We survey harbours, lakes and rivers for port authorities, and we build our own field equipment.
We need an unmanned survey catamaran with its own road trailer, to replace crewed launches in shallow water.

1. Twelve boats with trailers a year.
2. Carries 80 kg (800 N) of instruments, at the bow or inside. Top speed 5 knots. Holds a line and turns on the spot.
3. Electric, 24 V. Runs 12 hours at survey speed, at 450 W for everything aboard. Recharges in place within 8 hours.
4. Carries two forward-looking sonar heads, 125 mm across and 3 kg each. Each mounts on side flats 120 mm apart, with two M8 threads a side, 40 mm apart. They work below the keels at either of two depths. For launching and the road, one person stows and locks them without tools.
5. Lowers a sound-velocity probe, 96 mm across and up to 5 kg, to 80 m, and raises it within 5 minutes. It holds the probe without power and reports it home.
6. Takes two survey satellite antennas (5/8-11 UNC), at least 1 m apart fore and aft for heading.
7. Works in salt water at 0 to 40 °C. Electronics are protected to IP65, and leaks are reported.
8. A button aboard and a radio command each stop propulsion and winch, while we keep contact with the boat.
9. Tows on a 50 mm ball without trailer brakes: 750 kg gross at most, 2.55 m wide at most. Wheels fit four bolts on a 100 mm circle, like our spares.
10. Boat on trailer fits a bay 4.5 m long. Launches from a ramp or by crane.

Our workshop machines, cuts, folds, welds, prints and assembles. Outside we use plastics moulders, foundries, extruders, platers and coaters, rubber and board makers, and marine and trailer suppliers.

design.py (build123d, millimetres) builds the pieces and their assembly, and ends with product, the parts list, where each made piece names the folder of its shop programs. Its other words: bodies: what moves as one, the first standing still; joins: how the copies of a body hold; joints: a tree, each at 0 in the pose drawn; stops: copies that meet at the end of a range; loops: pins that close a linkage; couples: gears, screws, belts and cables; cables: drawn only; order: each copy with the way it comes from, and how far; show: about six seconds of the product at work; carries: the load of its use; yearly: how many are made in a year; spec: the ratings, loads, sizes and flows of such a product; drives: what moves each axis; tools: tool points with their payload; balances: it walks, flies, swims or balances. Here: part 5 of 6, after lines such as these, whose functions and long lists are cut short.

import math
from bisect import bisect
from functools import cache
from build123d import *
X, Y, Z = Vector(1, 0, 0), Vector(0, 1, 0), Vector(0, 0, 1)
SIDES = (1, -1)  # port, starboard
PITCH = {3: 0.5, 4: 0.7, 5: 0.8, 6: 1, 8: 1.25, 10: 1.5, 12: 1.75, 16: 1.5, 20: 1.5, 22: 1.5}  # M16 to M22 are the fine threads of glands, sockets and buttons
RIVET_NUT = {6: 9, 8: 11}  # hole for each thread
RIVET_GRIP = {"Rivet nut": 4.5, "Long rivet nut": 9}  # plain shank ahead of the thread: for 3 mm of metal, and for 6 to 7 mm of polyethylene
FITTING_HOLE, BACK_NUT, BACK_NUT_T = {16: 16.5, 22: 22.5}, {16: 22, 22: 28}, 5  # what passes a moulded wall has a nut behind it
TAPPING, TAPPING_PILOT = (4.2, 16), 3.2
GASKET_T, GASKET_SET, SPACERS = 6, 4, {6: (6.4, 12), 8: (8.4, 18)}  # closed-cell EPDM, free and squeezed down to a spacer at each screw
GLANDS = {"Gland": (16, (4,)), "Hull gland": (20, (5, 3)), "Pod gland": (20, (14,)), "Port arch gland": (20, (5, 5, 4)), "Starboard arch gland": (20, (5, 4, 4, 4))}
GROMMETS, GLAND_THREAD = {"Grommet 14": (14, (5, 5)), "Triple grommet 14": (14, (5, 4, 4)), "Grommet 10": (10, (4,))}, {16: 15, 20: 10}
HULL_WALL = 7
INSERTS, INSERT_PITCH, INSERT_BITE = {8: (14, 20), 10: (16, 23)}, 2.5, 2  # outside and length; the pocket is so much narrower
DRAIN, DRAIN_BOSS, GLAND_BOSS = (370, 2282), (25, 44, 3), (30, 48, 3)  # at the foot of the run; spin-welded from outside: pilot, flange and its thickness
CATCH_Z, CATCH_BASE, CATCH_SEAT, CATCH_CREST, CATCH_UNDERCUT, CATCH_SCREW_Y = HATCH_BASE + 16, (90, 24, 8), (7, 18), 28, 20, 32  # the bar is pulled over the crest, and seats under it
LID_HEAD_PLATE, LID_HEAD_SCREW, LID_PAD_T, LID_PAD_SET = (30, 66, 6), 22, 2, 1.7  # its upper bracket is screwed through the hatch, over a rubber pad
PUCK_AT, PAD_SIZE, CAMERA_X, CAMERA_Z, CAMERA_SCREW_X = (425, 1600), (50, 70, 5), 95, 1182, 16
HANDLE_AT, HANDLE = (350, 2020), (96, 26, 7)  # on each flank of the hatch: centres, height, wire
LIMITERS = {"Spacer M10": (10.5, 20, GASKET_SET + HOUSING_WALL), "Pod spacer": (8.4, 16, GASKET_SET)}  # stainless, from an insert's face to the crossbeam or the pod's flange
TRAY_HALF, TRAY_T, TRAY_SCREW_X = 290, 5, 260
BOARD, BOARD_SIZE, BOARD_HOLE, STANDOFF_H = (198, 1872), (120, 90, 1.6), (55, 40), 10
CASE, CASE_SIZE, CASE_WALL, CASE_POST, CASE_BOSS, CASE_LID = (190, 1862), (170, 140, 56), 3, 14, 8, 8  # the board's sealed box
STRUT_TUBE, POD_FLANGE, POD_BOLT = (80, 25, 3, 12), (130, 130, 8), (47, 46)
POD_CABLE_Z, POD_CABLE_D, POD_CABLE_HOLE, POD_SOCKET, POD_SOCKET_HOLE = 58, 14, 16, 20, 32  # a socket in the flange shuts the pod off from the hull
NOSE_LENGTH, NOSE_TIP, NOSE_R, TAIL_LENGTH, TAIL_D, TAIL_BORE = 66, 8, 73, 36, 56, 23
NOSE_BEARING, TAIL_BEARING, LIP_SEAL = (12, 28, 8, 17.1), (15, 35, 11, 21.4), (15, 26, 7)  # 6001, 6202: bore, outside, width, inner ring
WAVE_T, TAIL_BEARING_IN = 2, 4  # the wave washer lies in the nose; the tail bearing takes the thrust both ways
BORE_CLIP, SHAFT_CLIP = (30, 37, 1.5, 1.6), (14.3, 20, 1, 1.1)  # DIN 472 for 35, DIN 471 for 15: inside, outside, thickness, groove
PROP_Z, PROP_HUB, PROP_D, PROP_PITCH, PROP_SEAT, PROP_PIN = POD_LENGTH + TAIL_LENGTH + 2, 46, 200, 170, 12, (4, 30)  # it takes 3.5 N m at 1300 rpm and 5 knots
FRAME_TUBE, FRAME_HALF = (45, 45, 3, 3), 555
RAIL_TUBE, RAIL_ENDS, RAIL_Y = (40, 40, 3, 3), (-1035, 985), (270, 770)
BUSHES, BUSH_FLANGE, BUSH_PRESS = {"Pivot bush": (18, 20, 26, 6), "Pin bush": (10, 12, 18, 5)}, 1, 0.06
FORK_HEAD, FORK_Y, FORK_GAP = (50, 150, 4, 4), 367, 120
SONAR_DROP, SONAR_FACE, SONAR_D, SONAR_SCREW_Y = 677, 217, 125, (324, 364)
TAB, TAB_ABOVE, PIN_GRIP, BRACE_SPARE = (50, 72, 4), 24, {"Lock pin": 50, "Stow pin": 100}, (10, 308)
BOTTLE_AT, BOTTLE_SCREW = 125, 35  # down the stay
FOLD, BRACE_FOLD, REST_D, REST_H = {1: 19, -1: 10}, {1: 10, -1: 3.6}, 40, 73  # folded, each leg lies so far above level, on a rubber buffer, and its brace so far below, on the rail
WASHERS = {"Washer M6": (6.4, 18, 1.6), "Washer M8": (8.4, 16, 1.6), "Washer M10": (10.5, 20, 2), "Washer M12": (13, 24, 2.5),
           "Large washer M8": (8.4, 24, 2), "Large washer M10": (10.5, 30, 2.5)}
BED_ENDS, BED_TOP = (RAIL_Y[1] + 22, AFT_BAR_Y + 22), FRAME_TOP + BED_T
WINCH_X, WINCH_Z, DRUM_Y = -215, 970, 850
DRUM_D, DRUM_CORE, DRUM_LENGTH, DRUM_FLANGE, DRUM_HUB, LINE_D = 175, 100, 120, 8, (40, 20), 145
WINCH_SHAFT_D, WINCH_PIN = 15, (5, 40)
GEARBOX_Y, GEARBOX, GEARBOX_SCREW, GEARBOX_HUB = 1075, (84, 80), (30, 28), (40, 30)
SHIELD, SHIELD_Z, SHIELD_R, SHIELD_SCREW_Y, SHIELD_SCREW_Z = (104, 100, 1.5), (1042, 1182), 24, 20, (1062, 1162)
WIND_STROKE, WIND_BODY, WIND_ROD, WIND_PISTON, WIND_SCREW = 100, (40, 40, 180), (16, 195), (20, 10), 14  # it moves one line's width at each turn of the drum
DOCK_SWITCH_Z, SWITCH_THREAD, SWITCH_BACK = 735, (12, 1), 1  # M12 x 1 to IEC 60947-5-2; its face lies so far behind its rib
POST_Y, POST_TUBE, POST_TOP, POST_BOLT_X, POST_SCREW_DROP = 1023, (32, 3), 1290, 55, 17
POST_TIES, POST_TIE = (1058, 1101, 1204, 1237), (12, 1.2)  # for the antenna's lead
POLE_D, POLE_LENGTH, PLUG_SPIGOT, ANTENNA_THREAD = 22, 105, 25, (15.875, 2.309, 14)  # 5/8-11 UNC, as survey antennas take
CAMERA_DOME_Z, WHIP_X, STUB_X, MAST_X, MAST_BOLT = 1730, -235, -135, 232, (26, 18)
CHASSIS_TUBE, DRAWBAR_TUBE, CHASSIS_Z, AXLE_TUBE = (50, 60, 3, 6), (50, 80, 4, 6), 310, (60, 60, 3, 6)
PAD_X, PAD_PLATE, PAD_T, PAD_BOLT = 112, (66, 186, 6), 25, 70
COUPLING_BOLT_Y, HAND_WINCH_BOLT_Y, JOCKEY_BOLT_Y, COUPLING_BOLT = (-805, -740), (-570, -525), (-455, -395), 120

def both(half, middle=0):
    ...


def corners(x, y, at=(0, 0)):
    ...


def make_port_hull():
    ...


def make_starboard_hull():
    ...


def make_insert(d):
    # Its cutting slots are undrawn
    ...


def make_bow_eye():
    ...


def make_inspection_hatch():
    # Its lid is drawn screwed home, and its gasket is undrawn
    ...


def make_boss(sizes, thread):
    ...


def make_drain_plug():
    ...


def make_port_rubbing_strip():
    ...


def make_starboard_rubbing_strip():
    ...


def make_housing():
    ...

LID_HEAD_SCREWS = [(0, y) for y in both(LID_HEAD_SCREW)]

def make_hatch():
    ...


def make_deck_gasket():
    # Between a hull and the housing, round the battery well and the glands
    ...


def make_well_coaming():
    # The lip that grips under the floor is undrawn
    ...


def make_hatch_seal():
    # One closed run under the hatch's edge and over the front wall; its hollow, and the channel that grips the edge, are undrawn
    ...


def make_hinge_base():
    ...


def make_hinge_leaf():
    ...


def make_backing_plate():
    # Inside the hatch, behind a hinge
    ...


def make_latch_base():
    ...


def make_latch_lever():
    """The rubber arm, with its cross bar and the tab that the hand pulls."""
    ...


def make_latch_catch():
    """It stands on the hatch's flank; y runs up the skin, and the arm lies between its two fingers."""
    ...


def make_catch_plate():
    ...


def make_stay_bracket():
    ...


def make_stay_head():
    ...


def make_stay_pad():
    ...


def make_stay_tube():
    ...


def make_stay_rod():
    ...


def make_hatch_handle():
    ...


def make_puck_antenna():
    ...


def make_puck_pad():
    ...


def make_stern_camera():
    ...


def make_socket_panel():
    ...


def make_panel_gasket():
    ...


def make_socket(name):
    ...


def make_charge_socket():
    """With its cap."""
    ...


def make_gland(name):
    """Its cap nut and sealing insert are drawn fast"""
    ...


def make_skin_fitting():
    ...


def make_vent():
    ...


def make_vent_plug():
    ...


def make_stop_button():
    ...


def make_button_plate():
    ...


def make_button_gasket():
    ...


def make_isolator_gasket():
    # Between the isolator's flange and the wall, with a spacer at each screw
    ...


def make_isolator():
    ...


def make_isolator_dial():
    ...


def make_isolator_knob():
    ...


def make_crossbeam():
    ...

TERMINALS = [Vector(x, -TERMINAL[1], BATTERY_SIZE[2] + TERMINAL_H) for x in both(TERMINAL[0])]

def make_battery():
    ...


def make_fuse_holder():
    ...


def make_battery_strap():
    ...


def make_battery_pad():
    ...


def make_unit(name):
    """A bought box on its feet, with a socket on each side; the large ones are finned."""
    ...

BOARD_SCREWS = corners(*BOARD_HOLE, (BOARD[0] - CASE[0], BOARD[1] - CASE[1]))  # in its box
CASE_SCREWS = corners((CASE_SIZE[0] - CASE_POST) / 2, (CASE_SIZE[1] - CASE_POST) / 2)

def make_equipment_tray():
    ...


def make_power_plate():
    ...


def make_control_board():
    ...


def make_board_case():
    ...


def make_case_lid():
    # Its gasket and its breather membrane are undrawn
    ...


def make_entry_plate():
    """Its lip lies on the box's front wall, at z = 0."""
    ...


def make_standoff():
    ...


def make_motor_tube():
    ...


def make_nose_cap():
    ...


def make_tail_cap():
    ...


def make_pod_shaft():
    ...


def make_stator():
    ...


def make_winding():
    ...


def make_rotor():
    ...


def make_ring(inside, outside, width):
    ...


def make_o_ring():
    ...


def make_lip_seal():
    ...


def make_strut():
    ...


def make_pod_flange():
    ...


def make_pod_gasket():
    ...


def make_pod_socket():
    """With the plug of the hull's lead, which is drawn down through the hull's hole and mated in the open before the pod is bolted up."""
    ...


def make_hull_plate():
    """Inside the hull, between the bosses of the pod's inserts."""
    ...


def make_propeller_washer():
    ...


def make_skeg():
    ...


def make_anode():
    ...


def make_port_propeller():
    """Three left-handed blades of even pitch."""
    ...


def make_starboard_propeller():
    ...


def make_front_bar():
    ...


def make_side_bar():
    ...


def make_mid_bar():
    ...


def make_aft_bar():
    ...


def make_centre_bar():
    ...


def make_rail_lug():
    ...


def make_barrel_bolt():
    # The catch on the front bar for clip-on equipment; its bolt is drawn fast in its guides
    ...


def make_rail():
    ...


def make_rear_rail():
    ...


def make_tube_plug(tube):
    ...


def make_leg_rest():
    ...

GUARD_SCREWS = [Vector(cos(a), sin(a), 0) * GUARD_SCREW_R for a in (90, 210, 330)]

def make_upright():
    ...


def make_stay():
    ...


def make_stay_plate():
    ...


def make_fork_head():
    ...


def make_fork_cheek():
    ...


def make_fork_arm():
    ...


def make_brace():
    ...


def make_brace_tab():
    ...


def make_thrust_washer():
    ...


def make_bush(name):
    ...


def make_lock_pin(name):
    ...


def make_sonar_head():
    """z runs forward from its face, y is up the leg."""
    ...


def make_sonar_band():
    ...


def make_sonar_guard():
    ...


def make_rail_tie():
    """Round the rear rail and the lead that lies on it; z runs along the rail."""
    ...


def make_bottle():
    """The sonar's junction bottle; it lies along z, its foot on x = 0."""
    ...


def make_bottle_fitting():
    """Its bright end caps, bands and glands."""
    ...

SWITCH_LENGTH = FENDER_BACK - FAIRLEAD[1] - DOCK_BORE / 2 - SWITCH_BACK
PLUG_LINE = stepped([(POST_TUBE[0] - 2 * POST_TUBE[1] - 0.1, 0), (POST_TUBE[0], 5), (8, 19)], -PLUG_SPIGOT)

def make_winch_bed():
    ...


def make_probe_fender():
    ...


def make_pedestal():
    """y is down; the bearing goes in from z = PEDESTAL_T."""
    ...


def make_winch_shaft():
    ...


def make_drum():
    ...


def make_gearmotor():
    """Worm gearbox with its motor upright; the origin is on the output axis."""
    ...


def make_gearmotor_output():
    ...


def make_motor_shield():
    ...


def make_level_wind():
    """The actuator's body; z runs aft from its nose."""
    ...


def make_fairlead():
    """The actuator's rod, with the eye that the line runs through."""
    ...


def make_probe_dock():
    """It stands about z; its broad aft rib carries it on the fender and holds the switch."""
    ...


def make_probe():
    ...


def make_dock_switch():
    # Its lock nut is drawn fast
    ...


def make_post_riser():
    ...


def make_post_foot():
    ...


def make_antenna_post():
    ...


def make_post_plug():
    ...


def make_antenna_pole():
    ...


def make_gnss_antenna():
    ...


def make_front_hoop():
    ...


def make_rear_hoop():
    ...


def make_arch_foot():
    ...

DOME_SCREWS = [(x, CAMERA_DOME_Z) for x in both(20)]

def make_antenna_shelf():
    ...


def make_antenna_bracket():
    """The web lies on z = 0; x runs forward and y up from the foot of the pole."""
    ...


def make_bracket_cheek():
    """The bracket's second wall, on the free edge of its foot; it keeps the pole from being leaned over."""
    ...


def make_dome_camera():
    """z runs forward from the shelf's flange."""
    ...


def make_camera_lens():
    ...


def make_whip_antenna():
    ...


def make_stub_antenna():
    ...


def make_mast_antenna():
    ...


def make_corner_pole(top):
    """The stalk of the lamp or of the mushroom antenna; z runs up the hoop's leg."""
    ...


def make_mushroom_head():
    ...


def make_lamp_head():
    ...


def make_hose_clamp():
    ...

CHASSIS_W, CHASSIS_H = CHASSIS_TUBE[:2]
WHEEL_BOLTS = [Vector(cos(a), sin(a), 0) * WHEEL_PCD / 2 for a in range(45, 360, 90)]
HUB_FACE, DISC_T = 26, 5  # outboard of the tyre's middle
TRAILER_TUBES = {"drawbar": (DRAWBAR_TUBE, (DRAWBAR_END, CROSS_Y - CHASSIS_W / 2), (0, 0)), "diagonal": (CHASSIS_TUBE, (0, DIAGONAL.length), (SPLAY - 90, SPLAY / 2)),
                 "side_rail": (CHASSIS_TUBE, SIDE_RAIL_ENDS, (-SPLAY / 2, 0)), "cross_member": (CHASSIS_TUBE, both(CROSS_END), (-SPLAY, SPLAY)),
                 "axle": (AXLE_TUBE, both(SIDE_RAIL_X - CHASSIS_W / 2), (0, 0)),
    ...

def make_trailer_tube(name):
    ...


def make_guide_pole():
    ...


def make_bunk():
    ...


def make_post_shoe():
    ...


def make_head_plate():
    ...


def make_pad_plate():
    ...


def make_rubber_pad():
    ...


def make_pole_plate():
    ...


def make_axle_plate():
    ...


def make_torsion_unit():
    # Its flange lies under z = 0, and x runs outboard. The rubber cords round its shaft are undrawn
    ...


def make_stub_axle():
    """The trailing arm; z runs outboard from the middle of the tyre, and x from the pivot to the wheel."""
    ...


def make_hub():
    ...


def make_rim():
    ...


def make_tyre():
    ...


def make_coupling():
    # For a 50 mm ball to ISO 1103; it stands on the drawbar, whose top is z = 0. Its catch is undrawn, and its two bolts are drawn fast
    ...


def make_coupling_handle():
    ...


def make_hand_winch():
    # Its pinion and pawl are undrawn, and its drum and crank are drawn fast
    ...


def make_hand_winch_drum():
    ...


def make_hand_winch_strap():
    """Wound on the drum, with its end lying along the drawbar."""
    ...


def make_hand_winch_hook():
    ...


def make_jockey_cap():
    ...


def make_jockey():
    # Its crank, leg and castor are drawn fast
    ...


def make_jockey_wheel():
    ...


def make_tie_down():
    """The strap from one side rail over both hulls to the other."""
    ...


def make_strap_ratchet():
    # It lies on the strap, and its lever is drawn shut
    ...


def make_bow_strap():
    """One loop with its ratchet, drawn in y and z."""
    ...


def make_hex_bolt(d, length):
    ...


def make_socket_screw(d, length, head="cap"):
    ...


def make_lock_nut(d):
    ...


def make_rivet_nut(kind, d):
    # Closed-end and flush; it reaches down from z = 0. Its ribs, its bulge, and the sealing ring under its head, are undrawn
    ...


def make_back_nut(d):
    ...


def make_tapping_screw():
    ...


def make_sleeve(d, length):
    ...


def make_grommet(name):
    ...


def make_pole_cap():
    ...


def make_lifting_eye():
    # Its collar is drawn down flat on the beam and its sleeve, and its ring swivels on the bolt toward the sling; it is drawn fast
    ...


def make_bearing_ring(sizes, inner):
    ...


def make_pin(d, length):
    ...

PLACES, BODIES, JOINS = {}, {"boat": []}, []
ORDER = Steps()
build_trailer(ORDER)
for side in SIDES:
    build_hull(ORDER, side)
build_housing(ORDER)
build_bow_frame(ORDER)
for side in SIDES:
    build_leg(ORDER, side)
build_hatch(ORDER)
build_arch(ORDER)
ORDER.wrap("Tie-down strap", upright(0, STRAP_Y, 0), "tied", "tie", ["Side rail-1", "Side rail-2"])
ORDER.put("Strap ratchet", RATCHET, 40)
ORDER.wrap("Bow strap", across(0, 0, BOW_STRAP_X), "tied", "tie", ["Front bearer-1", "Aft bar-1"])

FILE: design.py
def copies(name, piece):
    return [at * piece for at in PLACES[name]]


if __name__ == "__main__":
    assembly = Compound(children=[
        *copies("Drawbar", make_trailer_tube("drawbar")),  # Drawbar
        *copies("Cross member", make_trailer_tube("cross_member")),  # Cross member
        *copies("Diagonal", make_trailer_tube("diagonal")),  # Diagonal
        *copies("Side rail", make_trailer_tube("side_rail")),  # Side rail
        *copies("Axle", make_trailer_tube("axle")),  # Axle
        *copies("Front bearer", make_trailer_tube("front_bearer")),  # Front bearer
        *copies("Rear bearer", make_trailer_tube("rear_bearer")),  # Rear bearer
        *copies("Bunk rail", make_trailer_tube("bunk_rail")),  # Bunk rail
        *copies("Axle plate", make_axle_plate()),  # Axle plate
        *copies("Side support", make_trailer_tube("side_support")),  # Side support
        *copies("Pad plate", make_pad_plate()),  # Pad plate
        *copies("Step", make_trailer_tube("step")),  # Step
        *copies("Guide pole", make_guide_pole()),  # Guide pole
        *copies("Pole plate", make_pole_plate()),  # Pole plate
        *copies("Lamp socket", make_trailer_tube("lamp_socket")),  # Lamp socket
        *copies("Pole cap", make_pole_cap()),  # Pole cap
        *copies("Torsion unit", make_torsion_unit()),  # Torsion unit
        *copies("Stub axle", make_stub_axle()),  # Stub axle
        *copies("Hub", make_hub()),  # Hub
        *copies("Rim", make_rim()),  # Rim
        *copies("Tyre", make_tyre()),  # Tyre
        *copies("Bunk", make_bunk()),  # Bunk
        *copies("Coupling", make_coupling()),  # Coupling
        *copies("Coupling handle", make_coupling_handle()),  # Coupling handle
        *copies("Hand winch", make_hand_winch()),  # Hand winch
        *copies("Hand winch drum", make_hand_winch_drum()),  # Hand winch drum
        *copies("Hand winch strap", make_hand_winch_strap()),  # Hand winch strap
        *copies("Hand winch hook", make_hand_winch_hook()),  # Hand winch hook
        *copies("Hand winch grip", make_pin(24, 80)),  # Hand winch grip
        *copies("Jockey", make_jockey()),  # Jockey
        *copies("Jockey wheel", make_jockey_wheel()),  # Jockey wheel
        *copies("Jockey grip", make_pin(22, 80)),  # Jockey grip
        *copies("Jockey cap", make_jockey_cap()),  # Jockey cap
        *copies("Rubber pad", make_rubber_pad()),  # Rubber pad
        *copies("Bow post", make_trailer_tube("bow_post")),  # Bow post
        *copies("Knee", make_trailer_tube("knee")),  # Knee
        *copies("Post shoe", make_post_shoe()),  # Post shoe
        *copies("Head plate", make_head_plate()),  # Head plate
        *copies("Crosshead", make_trailer_tube("crosshead")),  # Crosshead
        *copies("Port hull", make_port_hull()),  # Port hull
        *copies("Gland", make_gland("Gland")),  # Gland
        *copies("Hull gland", make_gland("Hull gland")),  # Hull gland
        *copies("Port arch gland", make_gland("Port arch gland")),  # Port arch gland
        *copies("Starboard arch gland", make_gland("Starboard arch gland")),  # Starboard arch gland
        *copies("Vent plug", make_vent_plug()),  # Vent plug
        *copies("Skin fitting", make_skin_fitting()),  # Skin fitting
        *copies("Pod socket", make_pod_socket()),  # Pod socket
        *copies("Drain boss", make_boss(DRAIN_BOSS, 16)),  # Drain boss
        *copies("Gland boss", make_boss(GLAND_BOSS, 20)),  # Gland boss
        *copies("Drain plug", make_drain_plug()),  # Drain plug
        *copies("Insert M8", make_insert(8)),  # Insert M8
        *copies("Insert M10", make_insert(10)),  # Insert M10
        *copies("Hull plate", make_hull_plate()),  # Hull plate
        *copies("Inspection hatch", make_inspection_hatch()),  # Inspection hatch
        *copies("Port rubbing strip", make_port_rubbing_strip()),  # Port rubbing strip
        *copies("Bow eye", make_bow_eye()),  # Bow eye
        *copies("Stern eye", make_bow_eye()),  # Stern eye
        *copies("Motor tube", make_motor_tube()),  # Motor tube
        *copies("Strut", make_strut()),  # Strut
        *copies("Pod flange", make_pod_flange()),  # Pod flange
        *copies("Skeg", make_skeg()),  # Skeg
        *copies("Stator", make_stator()),  # Stator
        *copies("Winding", make_winding()),  # Winding
        *copies("Nose cap", make_nose_cap()),  # Nose cap
        *copies("O-ring", make_o_ring()),  # O-ring
        *copies("Pod shaft", make_pod_shaft()),  # Pod shaft
        *copies("Rotor", make_rotor()),  # Rotor
        *copies("Bearing 6001 2RS inner ring", make_bearing_ring(NOSE_BEARING, True)),  # Bearing 6001 2RS inner ring
        *copies("Bearing 6001 2RS outer ring", make_bearing_ring(NOSE_BEARING, False)),  # Bearing 6001 2RS outer ring
        *copies("Bearing 6202 2RS inner ring", make_bearing_ring(TAIL_BEARING, True)),  # Bearing 6202 2RS inner ring
        *copies("Bearing 6202 2RS outer ring", make_bearing_ring(TAIL_BEARING, False)),  # Bearing 6202 2RS outer ring
        *copies("Tail cap", make_tail_cap()),  # Tail cap
        *copies("Wave washer", make_ring(TAIL_BORE + 0.5, NOSE_BEARING[1], WAVE_T)),  # Wave washer
        *copies("Shaft circlip", make_ring(*SHAFT_CLIP[:3])),  # Shaft circlip
        *copies("Bore circlip", make_ring(*BORE_CLIP[:3])),  # Bore circlip
        *copies("Lip seal", make_lip_seal()),  # Lip seal
        *copies("Propeller washer", make_propeller_washer()),  # Propeller washer
        *copies("Drive pin", make_pin(*PROP_PIN)),  # Drive pin
        *copies("Port propeller", make_port_propeller()),  # Port propeller
        *copies("Anode", make_anode()),  # Anode
        *copies("Pod gland", make_gland("Pod gland")),  # Pod gland
        *copies("Pod gasket", make_pod_gasket()),  # Pod gasket
        *copies("Grommet 14", make_grommet("Grommet 14")),  # Grommet 14
        *copies("Triple grommet 14", make_grommet("Triple grommet 14")),  # Triple grommet 14
        *copies("Deck gasket", make_deck_gasket()),  # Deck gasket
        *copies("Starboard hull", make_starboard_hull()),  # Starboard hull
        *copies("Starboard rubbing strip", make_starboard_rubbing_strip()),  # Starboard rubbing strip
        *copies("Starboard propeller", make_starboard_propeller()),  # Starboard propeller
        *copies("Housing", make_housing()),  # Housing
        *copies("Vent", make_vent()),  # Vent
        *copies("Panel gasket", make_panel_gasket()),  # Panel gasket
        *copies("Socket panel", make_socket_panel()),  # Socket panel
        *copies("Antenna socket", make_socket("Antenna socket")),  # Antenna socket
        *copies("Sonar socket", make_socket("Sonar socket")),  # Sonar socket
        *copies("Winch socket", make_socket("Winch socket")),  # Winch socket
        *copies("Dock socket", make_socket("Dock socket")),  # Dock socket
        *copies("Charge socket", make_charge_socket()),  # Charge socket
        *copies("Well coaming", make_well_coaming()),  # Well coaming
        *copies("Isolator", make_isolator()),  # Isolator
        *copies("Isolator dial", make_isolator_dial()),  # Isolator dial
        *copies("Isolator knob", make_isolator_knob()),  # Isolator knob
        *copies("Isolator gasket", make_isolator_gasket()),  # Isolator gasket
        *copies("Button gasket", make_button_gasket()),  # Button gasket
        *copies("Button plate", make_button_plate()),  # Button plate
        *copies("Stop button", make_stop_button()),  # Stop button
        *copies("Power plate", make_power_plate()),  # Power plate
        *copies("Motor driver", make_unit("Motor driver")),  # Motor driver
        *copies("Contactor", make_unit("Contactor")),  # Contactor
        *copies("Winch driver", make_unit("Winch driver")),  # Winch driver
        *copies("Combiner", make_unit("Combiner")),  # Combiner
        *copies("Fuse block", make_unit("Fuse block")),  # Fuse block
        *copies("Bilge pump", make_unit("Bilge pump")),  # Bilge pump
        *copies("Leak sensor", make_unit("Leak sensor")),  # Leak sensor
        *copies("Crossbeam", make_crossbeam()),  # Crossbeam
        *copies("Lifting eye", make_lifting_eye()),  # Lifting eye
        *copies("Battery", make_battery()),  # Battery
        *copies("Fuse holder", make_fuse_holder()),  # Fuse holder
        *copies("Battery strap", make_battery_strap()),  # Battery strap
        *copies("Battery pad", make_battery_pad()),  # Battery pad
        *copies("Equipment tray", make_equipment_tray()),  # Equipment tray
        *copies("Computer case", make_unit("Computer case")),  # Computer case
        *copies("Converter", make_unit("Converter")),  # Converter
        *copies("Inertial unit", make_unit("Inertial unit")),  # Inertial unit
        *copies("GNSS receiver", make_unit("GNSS receiver")),  # GNSS receiver
        *copies("Data radio", make_unit("Data radio")),  # Data radio
        *copies("Modem", make_unit("Modem")),  # Modem
        *copies("VHF radio", make_unit("VHF radio")),  # VHF radio
        *copies("Stop receiver", make_unit("Stop receiver")),  # Stop receiver
        *copies("Board case", make_board_case()),  # Board case
        *copies("Case lid", make_case_lid()),  # Case lid
        *copies("Entry plate", make_entry_plate()),  # Entry plate
        *copies("Standoff", make_standoff()),  # Standoff
        *copies("Control board", make_control_board()),  # Control board
        *copies("Front bar", make_front_bar()),  # Front bar
        *copies("Side bar", make_side_bar()),  # Side bar
        *copies("Mid bar", make_mid_bar()),  # Mid bar
        *copies("Aft bar", make_aft_bar()),  # Aft bar
        *copies("Rail lug", make_rail_lug()),  # Rail lug
        *copies("Frame plug", make_tube_plug(FRAME_TUBE)),  # Frame plug
        *copies("Barrel bolt", make_barrel_bolt()),  # Barrel bolt
        *copies("Centre bar", make_centre_bar()),  # Centre bar
        *copies("Rail", make_rail()),  # Rail
        *copies("Rear rail", make_rear_rail()),  # Rear rail
        *copies("Rail plug", make_tube_plug(RAIL_TUBE)),  # Rail plug
        *copies("Leg rest", make_leg_rest()),  # Leg rest
        *copies("Winch bed", make_winch_bed()),  # Winch bed
        *copies("Probe fender", make_probe_fender()),  # Probe fender
        *copies("Level wind", make_level_wind()),  # Level wind
        *copies("Fairlead", make_fairlead()),  # Fairlead
        *copies("Probe dock", make_probe_dock()),  # Probe dock
        *copies("Dock switch", make_dock_switch()),  # Dock switch
        *copies("Winch shaft", make_winch_shaft()),  # Winch shaft
        *copies("Drum", make_drum()),  # Drum
        *copies("Drum pin", make_ring(WINCH_PIN[0] - 2, *WINCH_PIN)),  # Drum pin
        *copies("Wound line", make_ring(DRUM_CORE, LINE_D, DRUM_LENGTH - 2 * DRUM_FLANGE)),  # Wound line
        *copies("Gearmotor", make_gearmotor()),  # Gearmotor
        *copies("Gearmotor output", make_gearmotor_output()),  # Gearmotor output
        *copies("Pedestal", make_pedestal()),  # Pedestal
        *copies("Motor shield", make_motor_shield()),  # Motor shield
        *copies("Post foot", make_post_foot()),  # Post foot
        *copies("Antenna post", make_antenna_post()),  # Antenna post
        *copies("Post plug", make_post_plug()),  # Post plug
        *copies("Cable tie", make_ring(POST_TUBE[0], POST_TUBE[0] + 2 * POST_TIE[1], POST_TIE[0])),  # Cable tie
        *copies("Antenna pole", make_antenna_pole()),  # Antenna pole
        *copies("GNSS antenna", make_gnss_antenna()),  # GNSS antenna
        *copies("Post riser", make_post_riser()),  # Post riser
        *copies("Probe", make_probe()),  # Probe
        *copies("Fork head", make_fork_head()),  # Fork head
        *copies("Upright", make_upright()),  # Upright
        *copies("Stay", make_stay()),  # Stay
        *copies("Stay plate", make_stay_plate()),  # Stay plate
        *copies("Fork cheek", make_fork_cheek()),  # Fork cheek
        *copies("Fork arm", make_fork_arm()),  # Fork arm
        *copies("Sonar head", make_sonar_head()),  # Sonar head
        *copies("Sonar band", make_sonar_band()),  # Sonar band

        *copies("Sonar guard", make_sonar_guard()),  # Sonar guard
        *copies("Rail tie", make_rail_tie()),  # Rail tie
        *copies("Bottle", make_bottle()),  # Bottle
        *copies("Bottle fitting", make_bottle_fitting()),  # Bottle fitting
        *copies("Brace", make_brace()),  # Brace
        *copies("Brace tab", make_brace_tab()),  # Brace tab
        *copies("Thrust washer", make_thrust_washer()),  # Thrust washer
        *copies("Pivot bush", make_bush("Pivot bush")),  # Pivot bush
        *copies("Pin bush", make_bush("Pin bush")),  # Pin bush
        *copies("Lock pin", make_lock_pin("Lock pin")),  # Lock pin
        *copies("Stow pin", make_lock_pin("Stow pin")),  # Stow pin
        *copies("Stay bracket", make_stay_bracket()),  # Stay bracket
        *copies("Stay tube", make_stay_tube()),  # Stay tube
        *copies("Stay rod", make_stay_rod()),  # Stay rod
        *copies("Stay head", make_stay_head()),  # Stay head
        *copies("Hatch", make_hatch()),  # Hatch
        *copies("Hatch seal", make_hatch_seal()),  # Hatch seal
        *copies("Stay pad", make_stay_pad()),  # Stay pad
        *copies("Latch catch", make_latch_catch()),  # Latch catch
        *copies("Catch plate", make_catch_plate()),  # Catch plate
        *copies("Backing plate", make_backing_plate()),  # Backing plate
        *copies("Hinge leaf", make_hinge_leaf()),  # Hinge leaf
        *copies("Hinge base", make_hinge_base()),  # Hinge base
        *copies("Stern camera", make_stern_camera()),  # Stern camera
        *copies("Hatch handle", make_hatch_handle()),  # Hatch handle
        *copies("Puck pad", make_puck_pad()),  # Puck pad
        *copies("Puck antenna", make_puck_antenna()),  # Puck antenna
        *copies("Latch base", make_latch_base()),  # Latch base
        *copies("Latch lever", make_latch_lever()),  # Latch lever
        *copies("Antenna shelf", make_antenna_shelf()),  # Antenna shelf
        *copies("Front hoop", make_front_hoop()),  # Front hoop
        *copies("Rear hoop", make_rear_hoop()),  # Rear hoop
        *copies("Arch foot", make_arch_foot()),  # Arch foot
        *copies("Antenna bracket", make_antenna_bracket()),  # Antenna bracket
        *copies("Bracket cheek", make_bracket_cheek()),  # Bracket cheek
        *copies("Grommet 10", make_grommet("Grommet 10")),  # Grommet 10
        *copies("Dome camera", make_dome_camera()),  # Dome camera
        *copies("Camera lens", make_camera_lens()),  # Camera lens
        *copies("Stub antenna", make_stub_antenna()),  # Stub antenna
        *copies("Mast antenna", make_mast_antenna()),  # Mast antenna
        *copies("Whip antenna", make_whip_antenna()),  # Whip antenna
        *copies("Mushroom stalk", make_corner_pole(22)),  # Mushroom stalk
        *copies("Mushroom head", make_mushroom_head()),  # Mushroom head
        *copies("Hose clamp", make_hose_clamp()),  # Hose clamp
        *copies("Lamp stalk", make_corner_pole(14)),  # Lamp stalk
        *copies("Lamp head", make_lamp_head()),  # Lamp head
        *copies("Tie-down strap", make_tie_down()),  # Tie-down strap
        *copies("Strap ratchet", make_strap_ratchet()),  # Strap ratchet
        *copies("Bow strap", make_bow_strap()),  # Bow strap
        *copies("Bolt M10x100, nylon patch", make_hex_bolt(10, 100)),  # Bolt M10x100, nylon patch
        *copies("Bolt M10x110", make_hex_bolt(10, 110)),  # Bolt M10x110
        *copies("Bolt M10x180", make_hex_bolt(10, 180)),  # Bolt M10x180
        *copies("Bolt M10x30", make_hex_bolt(10, 30)),  # Bolt M10x30
        *copies("Bolt M10x65", make_hex_bolt(10, 65)),  # Bolt M10x65
        *copies("Bolt M10x70, nylon patch", make_hex_bolt(10, 70)),  # Bolt M10x70, nylon patch
        *copies("Bolt M10x80", make_hex_bolt(10, 80)),  # Bolt M10x80
        *copies("Bolt M10x80, nylon patch", make_hex_bolt(10, 80)),  # Bolt M10x80, nylon patch
        *copies("Bolt M12x20, nylon patch", make_hex_bolt(12, 20)),  # Bolt M12x20, nylon patch
        *copies("Bolt M8x110", make_hex_bolt(8, 110)),  # Bolt M8x110
        *copies("Bolt M8x16, nylon patch", make_hex_bolt(8, 16)),  # Bolt M8x16, nylon patch
        *copies("Bolt M8x20, nylon patch", make_hex_bolt(8, 20)),  # Bolt M8x20, nylon patch
        *copies("Bolt M8x25, nylon patch", make_hex_bolt(8, 25)),  # Bolt M8x25, nylon patch
        *copies("Bolt M8x30, nylon patch", make_hex_bolt(8, 30)),  # Bolt M8x30, nylon patch
        *copies("Bolt M8x35, nylon patch", make_hex_bolt(8, 35)),  # Bolt M8x35, nylon patch
        *copies("Bolt M8x40", make_hex_bolt(8, 40)),  # Bolt M8x40
        *copies("Bolt M8x50, nylon patch", make_hex_bolt(8, 50)),  # Bolt M8x50, nylon patch
        *copies("Bolt M8x65, nylon patch", make_hex_bolt(8, 65)),  # Bolt M8x65, nylon patch
        *copies("Bolt M8x70, nylon patch", make_hex_bolt(8, 70)),  # Bolt M8x70, nylon patch
        *copies("Button screw M6x16, nylon patch", make_socket_screw(6, 16, "button")),  # Button screw M6x16, nylon patch
        *copies("Button screw M6x20, nylon patch", make_socket_screw(6, 20, "button")),  # Button screw M6x20, nylon patch
        *copies("Button screw M6x25, nylon patch", make_socket_screw(6, 25, "button")),  # Button screw M6x25, nylon patch
        *copies("Button screw M6x30, nylon patch", make_socket_screw(6, 30, "button")),  # Button screw M6x30, nylon patch
        *copies("Cap screw M3x6, nylon patch", make_socket_screw(3, 6)),  # Cap screw M3x6, nylon patch
        *copies("Cap screw M4x10, nylon patch", make_socket_screw(4, 10)),  # Cap screw M4x10, nylon patch
        *copies("Cap screw M4x12, nylon patch", make_socket_screw(4, 12)),  # Cap screw M4x12, nylon patch
        *copies("Cap screw M4x20, nylon patch", make_socket_screw(4, 20)),  # Cap screw M4x20, nylon patch
        *copies("Cap screw M4x8, nylon patch", make_socket_screw(4, 8)),  # Cap screw M4x8, nylon patch
        *copies("Cap screw M5x10, nylon patch", make_socket_screw(5, 10)),  # Cap screw M5x10, nylon patch
        *copies("Cap screw M5x25, nylon patch", make_socket_screw(5, 25)),  # Cap screw M5x25, nylon patch
        *copies("Cap screw M6x16, nylon patch", make_socket_screw(6, 16)),  # Cap screw M6x16, nylon patch
        *copies("Countersunk screw M5x12, nylon patch", make_socket_screw(5, 12, "sunk")),  # Countersunk screw M5x12, nylon patch
        *copies("Countersunk screw M8x75", make_socket_screw(8, 75, "sunk")),  # Countersunk screw M8x75
        *copies("Tapping screw", make_tapping_screw()),  # Tapping screw
        *copies("Back nut M16", make_back_nut(16)),  # Back nut M16
        *copies("Back nut M22", make_back_nut(22)),  # Back nut M22
        *copies("Lock nut M10", make_lock_nut(10)),  # Lock nut M10
        *copies("Lock nut M12", make_lock_nut(12)),  # Lock nut M12
        *copies("Lock nut M8", make_lock_nut(8)),  # Lock nut M8
        *copies("Pivot bolt M12x120", make_hex_bolt(12, 120)),  # Pivot bolt M12x120
        *copies("Pivot bolt M12x80", make_hex_bolt(12, 80)),  # Pivot bolt M12x80
        *copies("Rivet nut M6", make_rivet_nut("Rivet nut", 6)),  # Rivet nut M6
        *copies("Long rivet nut M6", make_rivet_nut("Long rivet nut", 6)),  # Long rivet nut M6
        *copies("Rivet nut M8", make_rivet_nut("Rivet nut", 8)),  # Rivet nut M8
        *copies("Long rivet nut M8", make_rivet_nut("Long rivet nut", 8)),  # Long rivet nut M8
        *copies("Sleeve M10x37", make_sleeve(10, 37)),  # Sleeve M10x37
        *copies("Sleeve M10x42", make_sleeve(10, 42)),  # Sleeve M10x42
        *copies("Sleeve M10x46", make_sleeve(10, 46)),  # Sleeve M10x46
        *copies("Sleeve M10x76", make_sleeve(10, 76)),  # Sleeve M10x76
        *copies("Sleeve M12x55", make_sleeve(12, 55)),  # Sleeve M12x55
        *copies("Sleeve M12x89", make_sleeve(12, 89)),  # Sleeve M12x89
        *copies("Sleeve M12x93", make_sleeve(12, 93)),  # Sleeve M12x93
        *copies("Sleeve M8x32", make_sleeve(8, 32)),  # Sleeve M8x32
        *copies("Sleeve M8x42", make_sleeve(8, 42)),  # Sleeve M8x42
        *copies("Sleeve M8x45", make_sleeve(8, 45)),  # Sleeve M8x45
        *copies("Spacer M6", make_ring(*SPACERS[6], GASKET_SET)),  # Spacer M6
        *copies("Spacer M8", make_ring(*SPACERS[8], GASKET_SET)),  # Spacer M8
        *copies("Spacer M10", make_ring(*LIMITERS["Spacer M10"])),  # Spacer M10
        *copies("Pod spacer", make_ring(*LIMITERS["Pod spacer"])),  # Pod spacer
        *copies("Washer M10", make_ring(*WASHERS["Washer M10"])),  # Washer M10
        *copies("Washer M12", make_ring(*WASHERS["Washer M12"])),  # Washer M12
        *copies("Washer M6", make_ring(*WASHERS["Washer M6"])),  # Washer M6
        *copies("Washer M8", make_ring(*WASHERS["Washer M8"])),  # Washer M8
        *copies("Large washer M8", make_ring(*WASHERS["Large washer M8"])),  # Large washer M8
        *copies("Large washer M10", make_ring(*WASHERS["Large washer M10"])),  # Large washer M10
    ])


# ================================================================ product
def made(material, finish, *names, **words):
    return {name: {"folder": name.lower().replace(" ", "_"), "material": material, "finish": finish, **words} for name in names}


def bought(what, material, finish, grams, threads=(), **words):
    return {"bought": what, "material": material, "finish": finish, "grams": grams, **({"threads": list(threads)} if threads else {}), **words}


def thread(d, at, way, length, male=False, pitch=None):
    return {"male": male, "d": d, "pitch": pitch or PITCH[d], "from": list(Vector(at)), "to": list(Vector(at) + Vector(way) * length)}


def stud(d, length, pitch=None):
    return [thread(d, (0, 0, 0), -Z, length, True, pitch)]


def tapped_at(d, points, way, depth):
    return [thread(d, at, way, depth) for at in points]


ALU, ALU_SHEET, ALU_TUBE = "aluminium 6061-T6", "aluminium 5052-H32", "aluminium 6063-T6"
STEEL, STAINLESS, ACETAL, EPDM = "mild steel S235", "stainless steel 316", "acetal (POM)", "rubber EPDM"
BLUE, ORANGE, BLACK, WHITE, RED = "#1f7fd6 plastic", "#f07850 plastic", "black plastic", "white plastic", "#c0202c plastic"
GREY, DARK, BRIGHT, ZINC, RUBBER = "#8a8f96 plastic", "dark grey paint", "stainless steel", "zinc steel", "black rubber"
STANDARDS = {"Bolt": "ISO4017", "Cap screw": "ISO4762", "Button screw": "ISO7380", "Countersunk screw": "ISO10642", "Lock nut": "ISO7040", "Washer": "ISO7089"}
POD_MOTOR = "frameless brushless motor 90 x 50, 24 V 500 W 1300 rpm, with Hall sensors"
WINCH_DRIVE = "DC motor 24 V 100 W with encoder and self-locking worm gear 40:1, 75 rpm, 15 N m stall, 6 N m rated, IP67"
LEVEL_WIND = "linear actuator 24 V 10 W with encoder and a polished line eye, 100 mm stroke, 100 N, 12 mm/s, IP67"
HUB_UNIT, WHEEL, COUPLING = "rubber torsion suspension unit with trailing arm, stub axle and waterproof hub, 4 x 100, 250 kg", "trailer wheel 13 inch with tyre 145/60 R13, 504 mm, 290 kg", "ball coupling 50 mm, 750 kg, with its two M10 bolts"
HAND_WINCH, JOCKEY_UNIT, TIE_DOWN = "hand winch 500 kg with brake and strap", "jockey wheel 48 mm with clamp", "ratchet strap 35 mm"
ISOLATOR_UNIT, LATCH, HINGE = "two-pole battery isolator switch 48 V 250 A, IP67, with a rubber boot on each stud", "rubber T-handle draw latch, 110 N as stretched", "hatch hinge 80 mm, slotted"
LID_STAY = "self-locking telescopic lid stay with brackets, 250 mm stroke, 500 N"
SONAR, BOTTLE, DOME_CAMERA = "forward-looking sonar head 24 V 20 W, potted", "subsea junction bottle with glands", "dome camera 12 V 4 W, IP67"
MUSHROOM, LAMP = "satellite telemetry antenna on its stalk", "all-round LED navigation lamp 12 V 2 W on its stalk"
UNITS = {"Computer case": ("fanless computer in a sealed case, 12 V 35 W", 6500), "Converter": ("isolated DC converter 24 V to 12 V, 150 W", 1100), "Inertial unit": ("inertial measurement unit 5 V 1 W", 200),
         "GNSS receiver": ("dual-antenna GNSS receiver with UHF correction radio, 12 V 4 W", 1000), "Data radio": ("data radio 12 V 10 W", 600), "Modem": ("LTE and satellite modem 12 V 5 W", 250),
         "Stop receiver": ("sealed radio stop receiver 24 V 1 W, whose relay opens on command or when its signal is lost", 150),
         "Combiner": ("sealed dual ideal-diode battery combiner 24 V, 2 x 60 A, with a fused sense pin for each input", 220),
         "VHF radio": ("AIS transponder 12 V 2 W", 250), "Motor driver": ("sealed brushless motor driver 24 V 60 A", 1700),
         "Contactor": ("sealed contactor 24 V 100 A, coil 24 V 2 W", 400), "Winch driver": ("sealed two-channel DC motor driver 24 V 15 A with encoder inputs", 350),
         "Fuse block": ("sealed six-way blade fuse block with negative bus", 150), "Bilge pump": ("automatic bilge pump 24 V 30 W", 350), "Leak sensor": ("leak sensor switch", 20)}

PIECES = {
    **made("HDPE", BLUE, "Port hull", "Starboard hull", "Housing"), **made("ASA", ORANGE, "Hatch"), **made("HDPE", BLACK, "Port rubbing strip", "Starboard rubbing strip", "Bunk"),
    **made("foam", RUBBER, "Deck gasket", "Pod gasket", "Panel gasket", "Isolator gasket", "Button gasket", "Battery pad", "Puck pad"), **made(EPDM, RUBBER, "Stay pad"),  # the puck's pad is cut from acrylic foam tape
    **made(STEEL, ZINC, *(name.replace("_", " ").capitalize() for name in TRAILER_TUBES), "Guide pole", "Pole plate", "Axle plate", "Post shoe", "Head plate", "Pad plate"),
    **made(ALU, DARK, "Motor tube", "Nose cap", "Tail cap", "Pod flange", "Skeg", "Pedestal"), **made(ALU_TUBE, DARK, "Strut"),
    **made("PA12", BLACK, "Port propeller", "Starboard propeller", "Probe dock"), **made("PA12", "#e6d9a8 plastic", "Sonar guard"),
    **made(STAINLESS, BRIGHT, "Pod shaft", "Propeller washer", "Winch shaft", "Motor shield", "Backing plate", "Catch plate", "Hull plate",
           *(name for name in PLACES if name.startswith("Sleeve"))),
    **made(ALU_TUBE, "aluminium", "Front bar", "Side bar", "Mid bar", "Aft bar", "Post riser", "Post foot", "Antenna post", "Crossbeam", "Battery strap"),
    **made(ALU, "aluminium", "Rail lug", "Winch bed", "Probe fender", "Brace tab", "Equipment tray", "Power plate"),
    **made(ALU, "aluminium", "Post plug", threads=[thread(8, (0, 0, 7), Z, 12, True), thread(6, (0, -PLUG_LINE[1][0], -POST_SCREW_DROP), Y, 15)]),
    **made(ALU, DARK, "Antenna pole", threads=[thread(8, (0, 0, 0), Z, 16), thread(ANTENNA_THREAD[0], (0, 0, POLE_LENGTH + 4), Z, 10, True, ANTENNA_THREAD[1])]),
    **made(ALU_TUBE, "black paint", "Rail", "Rear rail", "Centre bar", "Upright", "Stay", "Fork head", "Brace"), **made(ALU, "black paint", "Stay plate", "Fork cheek"),
    **made(ACETAL, BLACK, "Fork arm", "Thrust washer"), **made(ACETAL, "#d8d6cc plastic", "Drum"),
    **made(ALU_TUBE, "white paint", "Front hoop", "Rear hoop"), **made(ALU, "white paint", "Arch foot"), **made(ALU_SHEET, "white paint", "Antenna shelf", "Antenna bracket", "Bracket cheek"),
    **made(ALU, "#dcdcd6 paint", "Socket panel"), **made(ALU_SHEET, "white paint", "Button plate"), **made("FR4", "green plastic", "Control board"),

    "Torsion unit": bought(HUB_UNIT, STEEL, ZINC, 2900), "Stub axle": bought(HUB_UNIT, STEEL, ZINC, 3600),
    "Hub": bought(HUB_UNIT, "cast iron", ZINC, 3000, tapped_at(12, [at + Z * HUB_FACE for at in WHEEL_BOLTS], -Z, 16)),
    "Rim": bought(WHEEL, STEEL, "#a4abb2 paint", 6000), "Tyre": bought(WHEEL, "rubber", RUBBER, 5500),
    "Coupling": bought(COUPLING, STEEL, ZINC, 2150, [thread(10, (0, y, 24 - COUPLING_BOLT), Z, 40, True) for y in COUPLING_BOLT_Y]), "Coupling handle": bought(COUPLING, "PA6", BLACK, 70),
    "Hand winch": bought(HAND_WINCH, STEEL, ZINC, 2800, tapped_at(10, [(0, y, 0) for y in HAND_WINCH_BOLT_Y], Z, 22)), "Hand winch drum": bought(HAND_WINCH, STEEL, "brass", 1200),
    "Hand winch strap": bought(HAND_WINCH, "fabric", "#1840c0 plastic", 350), "Hand winch hook": bought(HAND_WINCH, STEEL, "brass", 90), "Hand winch grip": bought(HAND_WINCH, "PP", BLACK, 30),
    "Jockey": bought(JOCKEY_UNIT, STEEL, ZINC, 4000, tapped_at(10, [(CHASSIS_W / 2, y, CHASSIS_Z) for y in JOCKEY_BOLT_Y], X, 32)),
    "Jockey wheel": bought(JOCKEY_UNIT, "PP", BLACK, 500), "Jockey grip": bought(JOCKEY_UNIT, "PP", BLACK, 25), "Jockey cap": bought(JOCKEY_UNIT, "PP", BLACK, 15),
    "Rubber pad": bought("rubber buffer 186 x 66 x 25 with two M8 inserts", "rubber", RUBBER, 380, tapped_at(8, [(0, y, 0) for y in both(PAD_BOLT)], Z, 17)),
    "Bow strap": bought("endless ratchet strap 25 mm, 750 N of tension, holds 4 kN", "fabric", BLACK, 250), "Strap ratchet": bought(TIE_DOWN, STEEL, ZINC, 300),
    "Tie-down strap": bought(TIE_DOWN, "fabric", "#2a78c8 plastic", 400), "Pole cap": bought("rubber tube plug 30 round", EPDM, GREY, 10),

    "Stator": bought(POD_MOTOR, "electrical steel M270-35A", "steel", 1050), "Winding": bought(POD_MOTOR, "copper", "copper", 700), "Rotor": bought(POD_MOTOR, "steel C45", "steel", 780),
    **{f"Bearing {kind} 2RS {race} ring": {"bought": f"BEARING {kind}"} for kind in (6001, 6202) for race in ("inner", "outer")},
    "O-ring": {"bought": "ORING 86x2.4"}, "Lip seal": bought("shaft seal 15 x 26 x 7, NBR, stainless spring", "rubber NBR", RUBBER, 4),
    "Wave washer": bought("wave washer for a 6001 bearing, gap type, which clings in its 28 mm bore", "stainless spring steel 301", BRIGHT, 2),
    # The circlips are drawn without their gaps and eyes
    "Shaft circlip": bought("circlip DIN 471, 15 x 1", "spring steel", "blackened steel", 1, flexible=True), "Bore circlip": bought("circlip DIN 472, 35 x 1.5", "spring steel", "blackened steel", 4, flexible=True),
    "Anode": bought("zinc rudder anode 50 x 12 with a steel core, one of a pair", "zinc", "zinc", 110),
    "Pod socket": bought("bulkhead connector M20 x 1.5 with its plug, 3 poles of 60 A and 5 for signals, keyed, IP68 to 5 bar", STAINLESS, BRIGHT, 120, stud(POD_SOCKET, POD_FLANGE[2])),
    "Drive pin": {"bought": "ISO2338 {}x{}".format(*PROP_PIN), "finish": BRIGHT, "material": STAINLESS},
    "Drum pin": bought("slotted spring pin ISO 8752, 5 x 40", "stainless spring steel 301", BRIGHT, 4),  # drawn as fitted, without its slot

    **{name: bought(f"cable gland M{d} x 1.5, IP68, with a sealing insert for {' + '.join(map(str, leads))} mm", "PA6", BLACK, d / 2, stud(d, GLAND_THREAD[d])) for name, (d, leads) in GLANDS.items()},
    **{f"Insert M{d}": bought(f"self-tapping insert for soft plastics, M{d}, {outside} x {length}, A4", STAINLESS, BRIGHT, outside + 2,
                              [thread(outside, (0, 0, 0), -Z, length, True, -INSERT_PITCH), thread(d, (0, 0, 0), -Z, length)]) for d, (outside, length) in INSERTS.items()},
    "Gland boss": bought("spin-weld boss M20 x 1.5", "HDPE", BLUE, 6, [thread(20, (0, 0, GLAND_BOSS[2]), -Z, HULL_WALL + GLAND_BOSS[2])]),
    "Vent plug": bought("breather plug M16 x 1.5, IP68", "PA6", BLACK, 5, stud(16, 15)),
    "Skin fitting": bought("skin fitting M16 x 1.5 with hose tail and non-return flap", "PA6", BLACK, 10, stud(16, 15)),
    "Drain boss": bought("spin-weld boss M16 x 1.5", "HDPE", BLUE, 5, [thread(16, (0, 0, DRAIN_BOSS[2]), -Z, HULL_WALL + DRAIN_BOSS[2])]),
    "Drain plug": bought("drain plug M16 x 1.5 with its sealing ring", "PA6", BLACK, 5, stud(16, HULL_WALL + DRAIN_BOSS[2])),
    "Vent": bought("membrane vent 80 mm, M16 x 1.5, IP68", "PA6", "#b8c4d0 plastic", 45, stud(16, 15)),
    "Inspection hatch": bought("screw-out inspection hatch for a 133 mm hole, with O-ring and gasket", "PP", BLUE, 220),
    "Well coaming": bought("edge trim with a 15 mm upstand, its ends bonded", EPDM, RUBBER, 160),
    "Antenna socket": bought("coaxial bulkhead socket M16 with its plug, N type, 50 ohm, IP68", "brass C360", BRIGHT, 60, stud(16, 14)),
    "Sonar socket": bought("bulkhead socket M16 with its plug, 8 poles, keyed, IP68, 5 A", "PA6", RED, 45, stud(16, 14)),
    "Winch socket": bought("bulkhead socket M16 with its plug, 12 poles, keyed, IP68, 15 A", "PA6", BLACK, 55, stud(16, 14)),
    "Dock socket": bought("bulkhead socket M16 with its plug, 3 poles, keyed, IP68, 2 A", "PA6", BLACK, 25, stud(16, 14)),
    "Charge socket": bought("charging socket M22 with cap, 2 shrouded poles, keyed, 30 A, IP67, its lead fused at 25 A", "PA6", RED, 60, stud(22, 15)),
    "Isolator": bought(ISOLATOR_UNIT, "PA6-GF30", "#3a3d44 plastic", 330), "Isolator dial": bought(ISOLATOR_UNIT, "PA6", WHITE, 8), "Isolator knob": bought(ISOLATOR_UNIT, "PA6", RED, 45),
    "Stop button": bought("emergency stop button 22 mm with its sealing ring, latching, 24 V 3 A, IP67", "PA6", "#3a3d44 plastic", 40, stud(22, 34)),
    "Latch base": bought(LATCH, STAINLESS, BRIGHT, 140), "Latch lever": bought(LATCH, EPDM, "#e0d8c4 plastic", 30),
    "Latch catch": bought("forked keeper for a T-handle latch, with two M4 threads", STAINLESS, "#e0d8c4 paint", 200, tapped_at(4, [(x, 0, 0) for x in both(CATCH_SCREW_Y)], Z, CATCH_BASE[2])),
    # Shut, the seal pushes back with 105 N m about the hinges; the latches and the hatch's weight give 175.
    "Hatch seal": bought("hollow EPDM sponge bulb seal 22 x 16, 0.05 N a mm at a third of squeeze", "foam", RUBBER, 260),
    "Hatch handle": bought("bow handle 96 mm with two M4 threads, A4", STAINLESS, BRIGHT, 50, tapped_at(4, [(x, 0, 0) for x in both(HANDLE[0] / 2)], Z, 10)),
    "Stay bracket": bought(LID_STAY, STAINLESS, BRIGHT, 100), "Stay tube": bought(LID_STAY, STAINLESS, BRIGHT, 240), "Stay rod": bought(LID_STAY, STAINLESS, BRIGHT, 230),
    "Stay head": bought(LID_STAY, STAINLESS, BRIGHT, 110, tapped_at(6, [(*xy, 0) for xy in LID_HEAD_SCREWS], Z, LID_HEAD_PLATE[2])),
    "Hinge base": bought(HINGE, STAINLESS, BRIGHT, 260), "Hinge leaf": bought(HINGE, STAINLESS, BRIGHT, 420),
    **{name: bought("pad eye for two M8 bolts, A4, 5 kN", STAINLESS, BRIGHT, 105) for name in ("Bow eye", "Stern eye")},
    "Lifting eye": bought("swivel eye bolt M10 x 70, stainless, 400 kg in any direction", STAINLESS, BRIGHT, 150, stud(10, 70)),
    "Battery": bought("lithium-ion battery 25.9 V 130 Ah, sealed, with protection board and thermistors", "ABS", "#30343a plastic", 29000, tapped_at(8, TERMINALS, -Z, 17)),
    "Fuse holder": bought("battery terminal fuse holder with 60 A fuse and cover", "copper", RED, 90),
    **{name: bought(what, "PC" if name == "Stop receiver" else ALU, DARK, grams) for name, (what, grams) in UNITS.items()},
    "Board case": bought("sealed box 170 x 140 x 56 with feet and threaded inserts, IP67", "PC", GREY, 290,
                         tapped_at(3, [(*xy, CASE_BOSS) for xy in BOARD_SCREWS], -Z, TRAY_T + 1) + tapped_at(4, [(*xy, CASE_SIZE[2]) for xy in CASE_SCREWS], -Z, 14)),
    "Case lid": bought("lid 170 x 140 with gasket and breather membrane, IP67", "PC", GREY, 100),
    "Entry plate": bought("membrane cable entry plate for a 112 x 36 cut-out, IP67", "TPE", GREY, 40),
    "Standoff": bought("hexagon standoff M3 x 10, male and female", "brass C360", "brass", 2, [*stud(3, TRAY_T), thread(3, (0, 0, STANDOFF_H), -Z, 7)]),
    "Stern camera": bought("stern camera 12 V 2 W on its bracket, IP67", ALU, GREY, 280, tapped_at(5, [(x, 0, 0) for x in both(CAMERA_SCREW_X)], Z, 9)),
    "Puck antenna": bought("low-profile LTE antenna", "ASA", BLACK, 180),

    "Barrel bolt": bought("barrel bolt 140 mm, A4", STAINLESS, BRIGHT, 380), "Leg rest": bought("rubber buffer 40 x 73, M8 stud", "rubber", RUBBER, 120, stud(8, 15)),
    "Frame plug": bought("ribbed tube plug 45 x 45", "LDPE", GREY, 8), "Rail plug": bought("ribbed tube plug 40 x 40", "LDPE", BLACK, 6),
    # Their balls hold them until their button is pressed, and are undrawn
    **{name: bought(f"ball lock pin 10 x {grip} on a lanyard", STAINLESS, BRIGHT, 30 + 0.6 * grip) for name, grip in PIN_GRIP.items()},
    **{name: bought(f"flanged plastic plain bearing {inside} x {outside} x {length}, for sea water", ACETAL, BLACK, inside / 20) for name, (inside, outside, flange, length) in BUSHES.items()},
    "Cable tie": bought("cable tie 12 mm, UV-proof", "PA6", BLACK, 2, flexible=True), "Rail tie": bought("cable tie 12 x 230 mm, UV-proof", "PA6", BLACK, 3, flexible=True),
    **{f"Pivot bolt M12x{length}": bought(f"hexagon bolt with shank ISO 4014, M12 x {length}, A4", STAINLESS, BRIGHT, length + 10, [thread(12, (0, 0, 30 - length), -Z, 30, True)]) for length in (80, 120)},
    "Sonar head": bought(SONAR, ALU, BLACK, 2600, tapped_at(4, GUARD_SCREWS, -Z, 10) + [thread(8, (s * FORK_GAP / 2, 0, SONAR_FACE - y), -s * X, 18) for s in SIDES for y in SONAR_SCREW_Y]),
    "Sonar band": bought(SONAR, STAINLESS, BRIGHT, 250),
    "Bottle": bought(BOTTLE, ACETAL, BLACK, 350, tapped_at(6, [(0, 0, z) for z in both(BOTTLE_SCREW)], -X, 15)), "Bottle fitting": bought(BOTTLE, ALU, BRIGHT, 450),
    "Gearmotor": bought(WINCH_DRIVE, "aluminium A380", DARK, 3600, tapped_at(6, [(*xy, BED_TOP - WINCH_Z) for xy in corners(*GEARBOX_SCREW)], Z, 13)
                        + [thread(4, (s * (SHIELD[0] / 2 - SHIELD[2]), SHIELD_SCREW_Y, z - WINCH_Z), -s * X, 9) for s in SIDES for z in SHIELD_SCREW_Z]),
    "Gearmotor output": bought(WINCH_DRIVE, STAINLESS, BRIGHT, 550), "Wound line": bought("braided line 3 mm, 100 m", "fabric", "#7fb8dc plastic", 550),
    "Level wind": bought(LEVEL_WIND, ALU, DARK, 520, tapped_at(4, [(*xy, 0) for xy in corners(WIND_SCREW, WIND_SCREW)], Z, 10)), "Fairlead": bought(LEVEL_WIND, STAINLESS, BRIGHT, 180),
    "Probe": bought("sound velocity probe, self-logging", ALU, BLACK, 2000),
    "Dock switch": bought("all-metal inductive switch M12 x 1 with lock nut, 10 mm on aluminium, 24 V, NPN normally open, IP68", STAINLESS, BRIGHT, 35, stud(SWITCH_THREAD[0], SWITCH_LENGTH, SWITCH_THREAD[1])),

    "GNSS antenna": bought("survey GNSS antenna, 5/8-11 UNC", "ASA", "#e4e6dc plastic", 450, [thread(ANTENNA_THREAD[0], (0, 0, 0), Z, 16, pitch=ANTENNA_THREAD[1])]),
    "Dome camera": bought(DOME_CAMERA, ALU, WHITE, 500, tapped_at(4, [(x, 0, 0) for x, z in DOME_SCREWS], Z, 9)), "Camera lens": bought(DOME_CAMERA, "glass", BLACK, 25),
    "Whip antenna": bought("UHF whip antenna", STAINLESS, BLACK, 220, [thread(6, (0, 0, 0), Z, 16)]),
    "Stub antenna": bought("VHF whip antenna on its bracket", STAINLESS, BRIGHT, 150, tapped_at(4, [(0, 0, z) for z in both(11)], -Y, 9)),
    "Mast antenna": bought("collinear data antenna on its bracket", "PA6-GF30", WHITE, 500, tapped_at(6, [(x, 0, z) for x, z in corners(*MAST_BOLT)], Y, 16)),
    "Mushroom stalk": bought(MUSHROOM, "PVC", "#c8ccd2 plastic", 140), "Mushroom head": bought(MUSHROOM, "ASA", "#e8b8b0 plastic", 70),
    "Lamp stalk": bought(LAMP, "PVC", "#50565e plastic", 140), "Lamp head": bought(LAMP, "PC", WHITE, 40), "Hose clamp": bought("worm-drive hose clamp 32 to 50 mm, A4", STAINLESS, BRIGHT, 11, flexible=True),

    **{f"{kind} M{d}": bought(f"closed-end ribbed rivet nut M{d} for a wall to {grip - 1.5} mm, A4", STAINLESS, BRIGHT, d + grip // 4, [thread(d, (0, 0, -grip), -Z, 1.5 * d + 5)])
       for kind, grip in RIVET_GRIP.items() for d in RIVET_NUT},
    **{f"Back nut M{d}": bought(f"gland lock nut M{d} x 1.5", "PA6", BLACK, d // 8, [thread(d, (0, 0, 0), Z, BACK_NUT_T)]) for d in BACK_NUT},
    "Tapping screw": {"bought": "TAPPING {}x{}".format(*TAPPING), "finish": BRIGHT, "material": STAINLESS},
    **{name: bought(f"closed grommet for a {hole} mm hole, pierced for {' + '.join(map(str, leads))} mm", EPDM, RUBBER, hole / 14) for name, (hole, leads) in GROMMETS.items()},
    **{name: bought("spacer {} x {} x {}, A4".format(*sizes), STAINLESS, BRIGHT, 1.5 * sizes[2]) for name, sizes in LIMITERS.items()},
    **{f"Spacer M{d}": bought(f"spacer washer {inside} x {outside} x {GASKET_SET}", "PA6", WHITE, d / 20) for d, (inside, outside) in SPACERS.items()},
    **{name: {"bought": f"{STANDARDS[kind]} {size}", "finish": BRIGHT, "material": STAINLESS} for name in PLACES for kind, _, size in [name.split(",")[0].rpartition(" ")] if kind in STANDARDS and size[1].isdigit()},
    **{name: bought(f"large washer ISO 7093, M{d}, A4", STAINLESS, BRIGHT, grams) for name, d, grams in (("Washer M6", 6, 3), ("Large washer M8", 8, 6), ("Large washer M10", 10, 12))},
}


def hinge(name, at, axis, on="boat", **words):
    return {"name": name, "type": "hinge", "on": on, "moves": name, "at": list(Vector(at)), "axis": list(Vector(axis)), **words}


LEG_RANGE, BRACE_RANGE, BRACE_WORKING = {1: (FOLD[1] - 270, 2.4), -1: (-263.2, 0)}, {1: (-8.6, 2.4), -1: (0, 158.7)}, {1: 0, -1: 20.4}
# The port leg hangs locked by the pin through its brace's tab. The starboard leg lies folded: its brace rests on the rail and is pinned down to it, and so holds the leg on its buffer.
LEG_HOLDER = {1: ["Lock pin-1", "Brace tab-1"], -1: ["Stow pin-2", "Brace-2"]}
STOW_LIFT = {1: 110, -1: 800}  # the stow pin is taken so far away, out of the swing of its brace and its leg
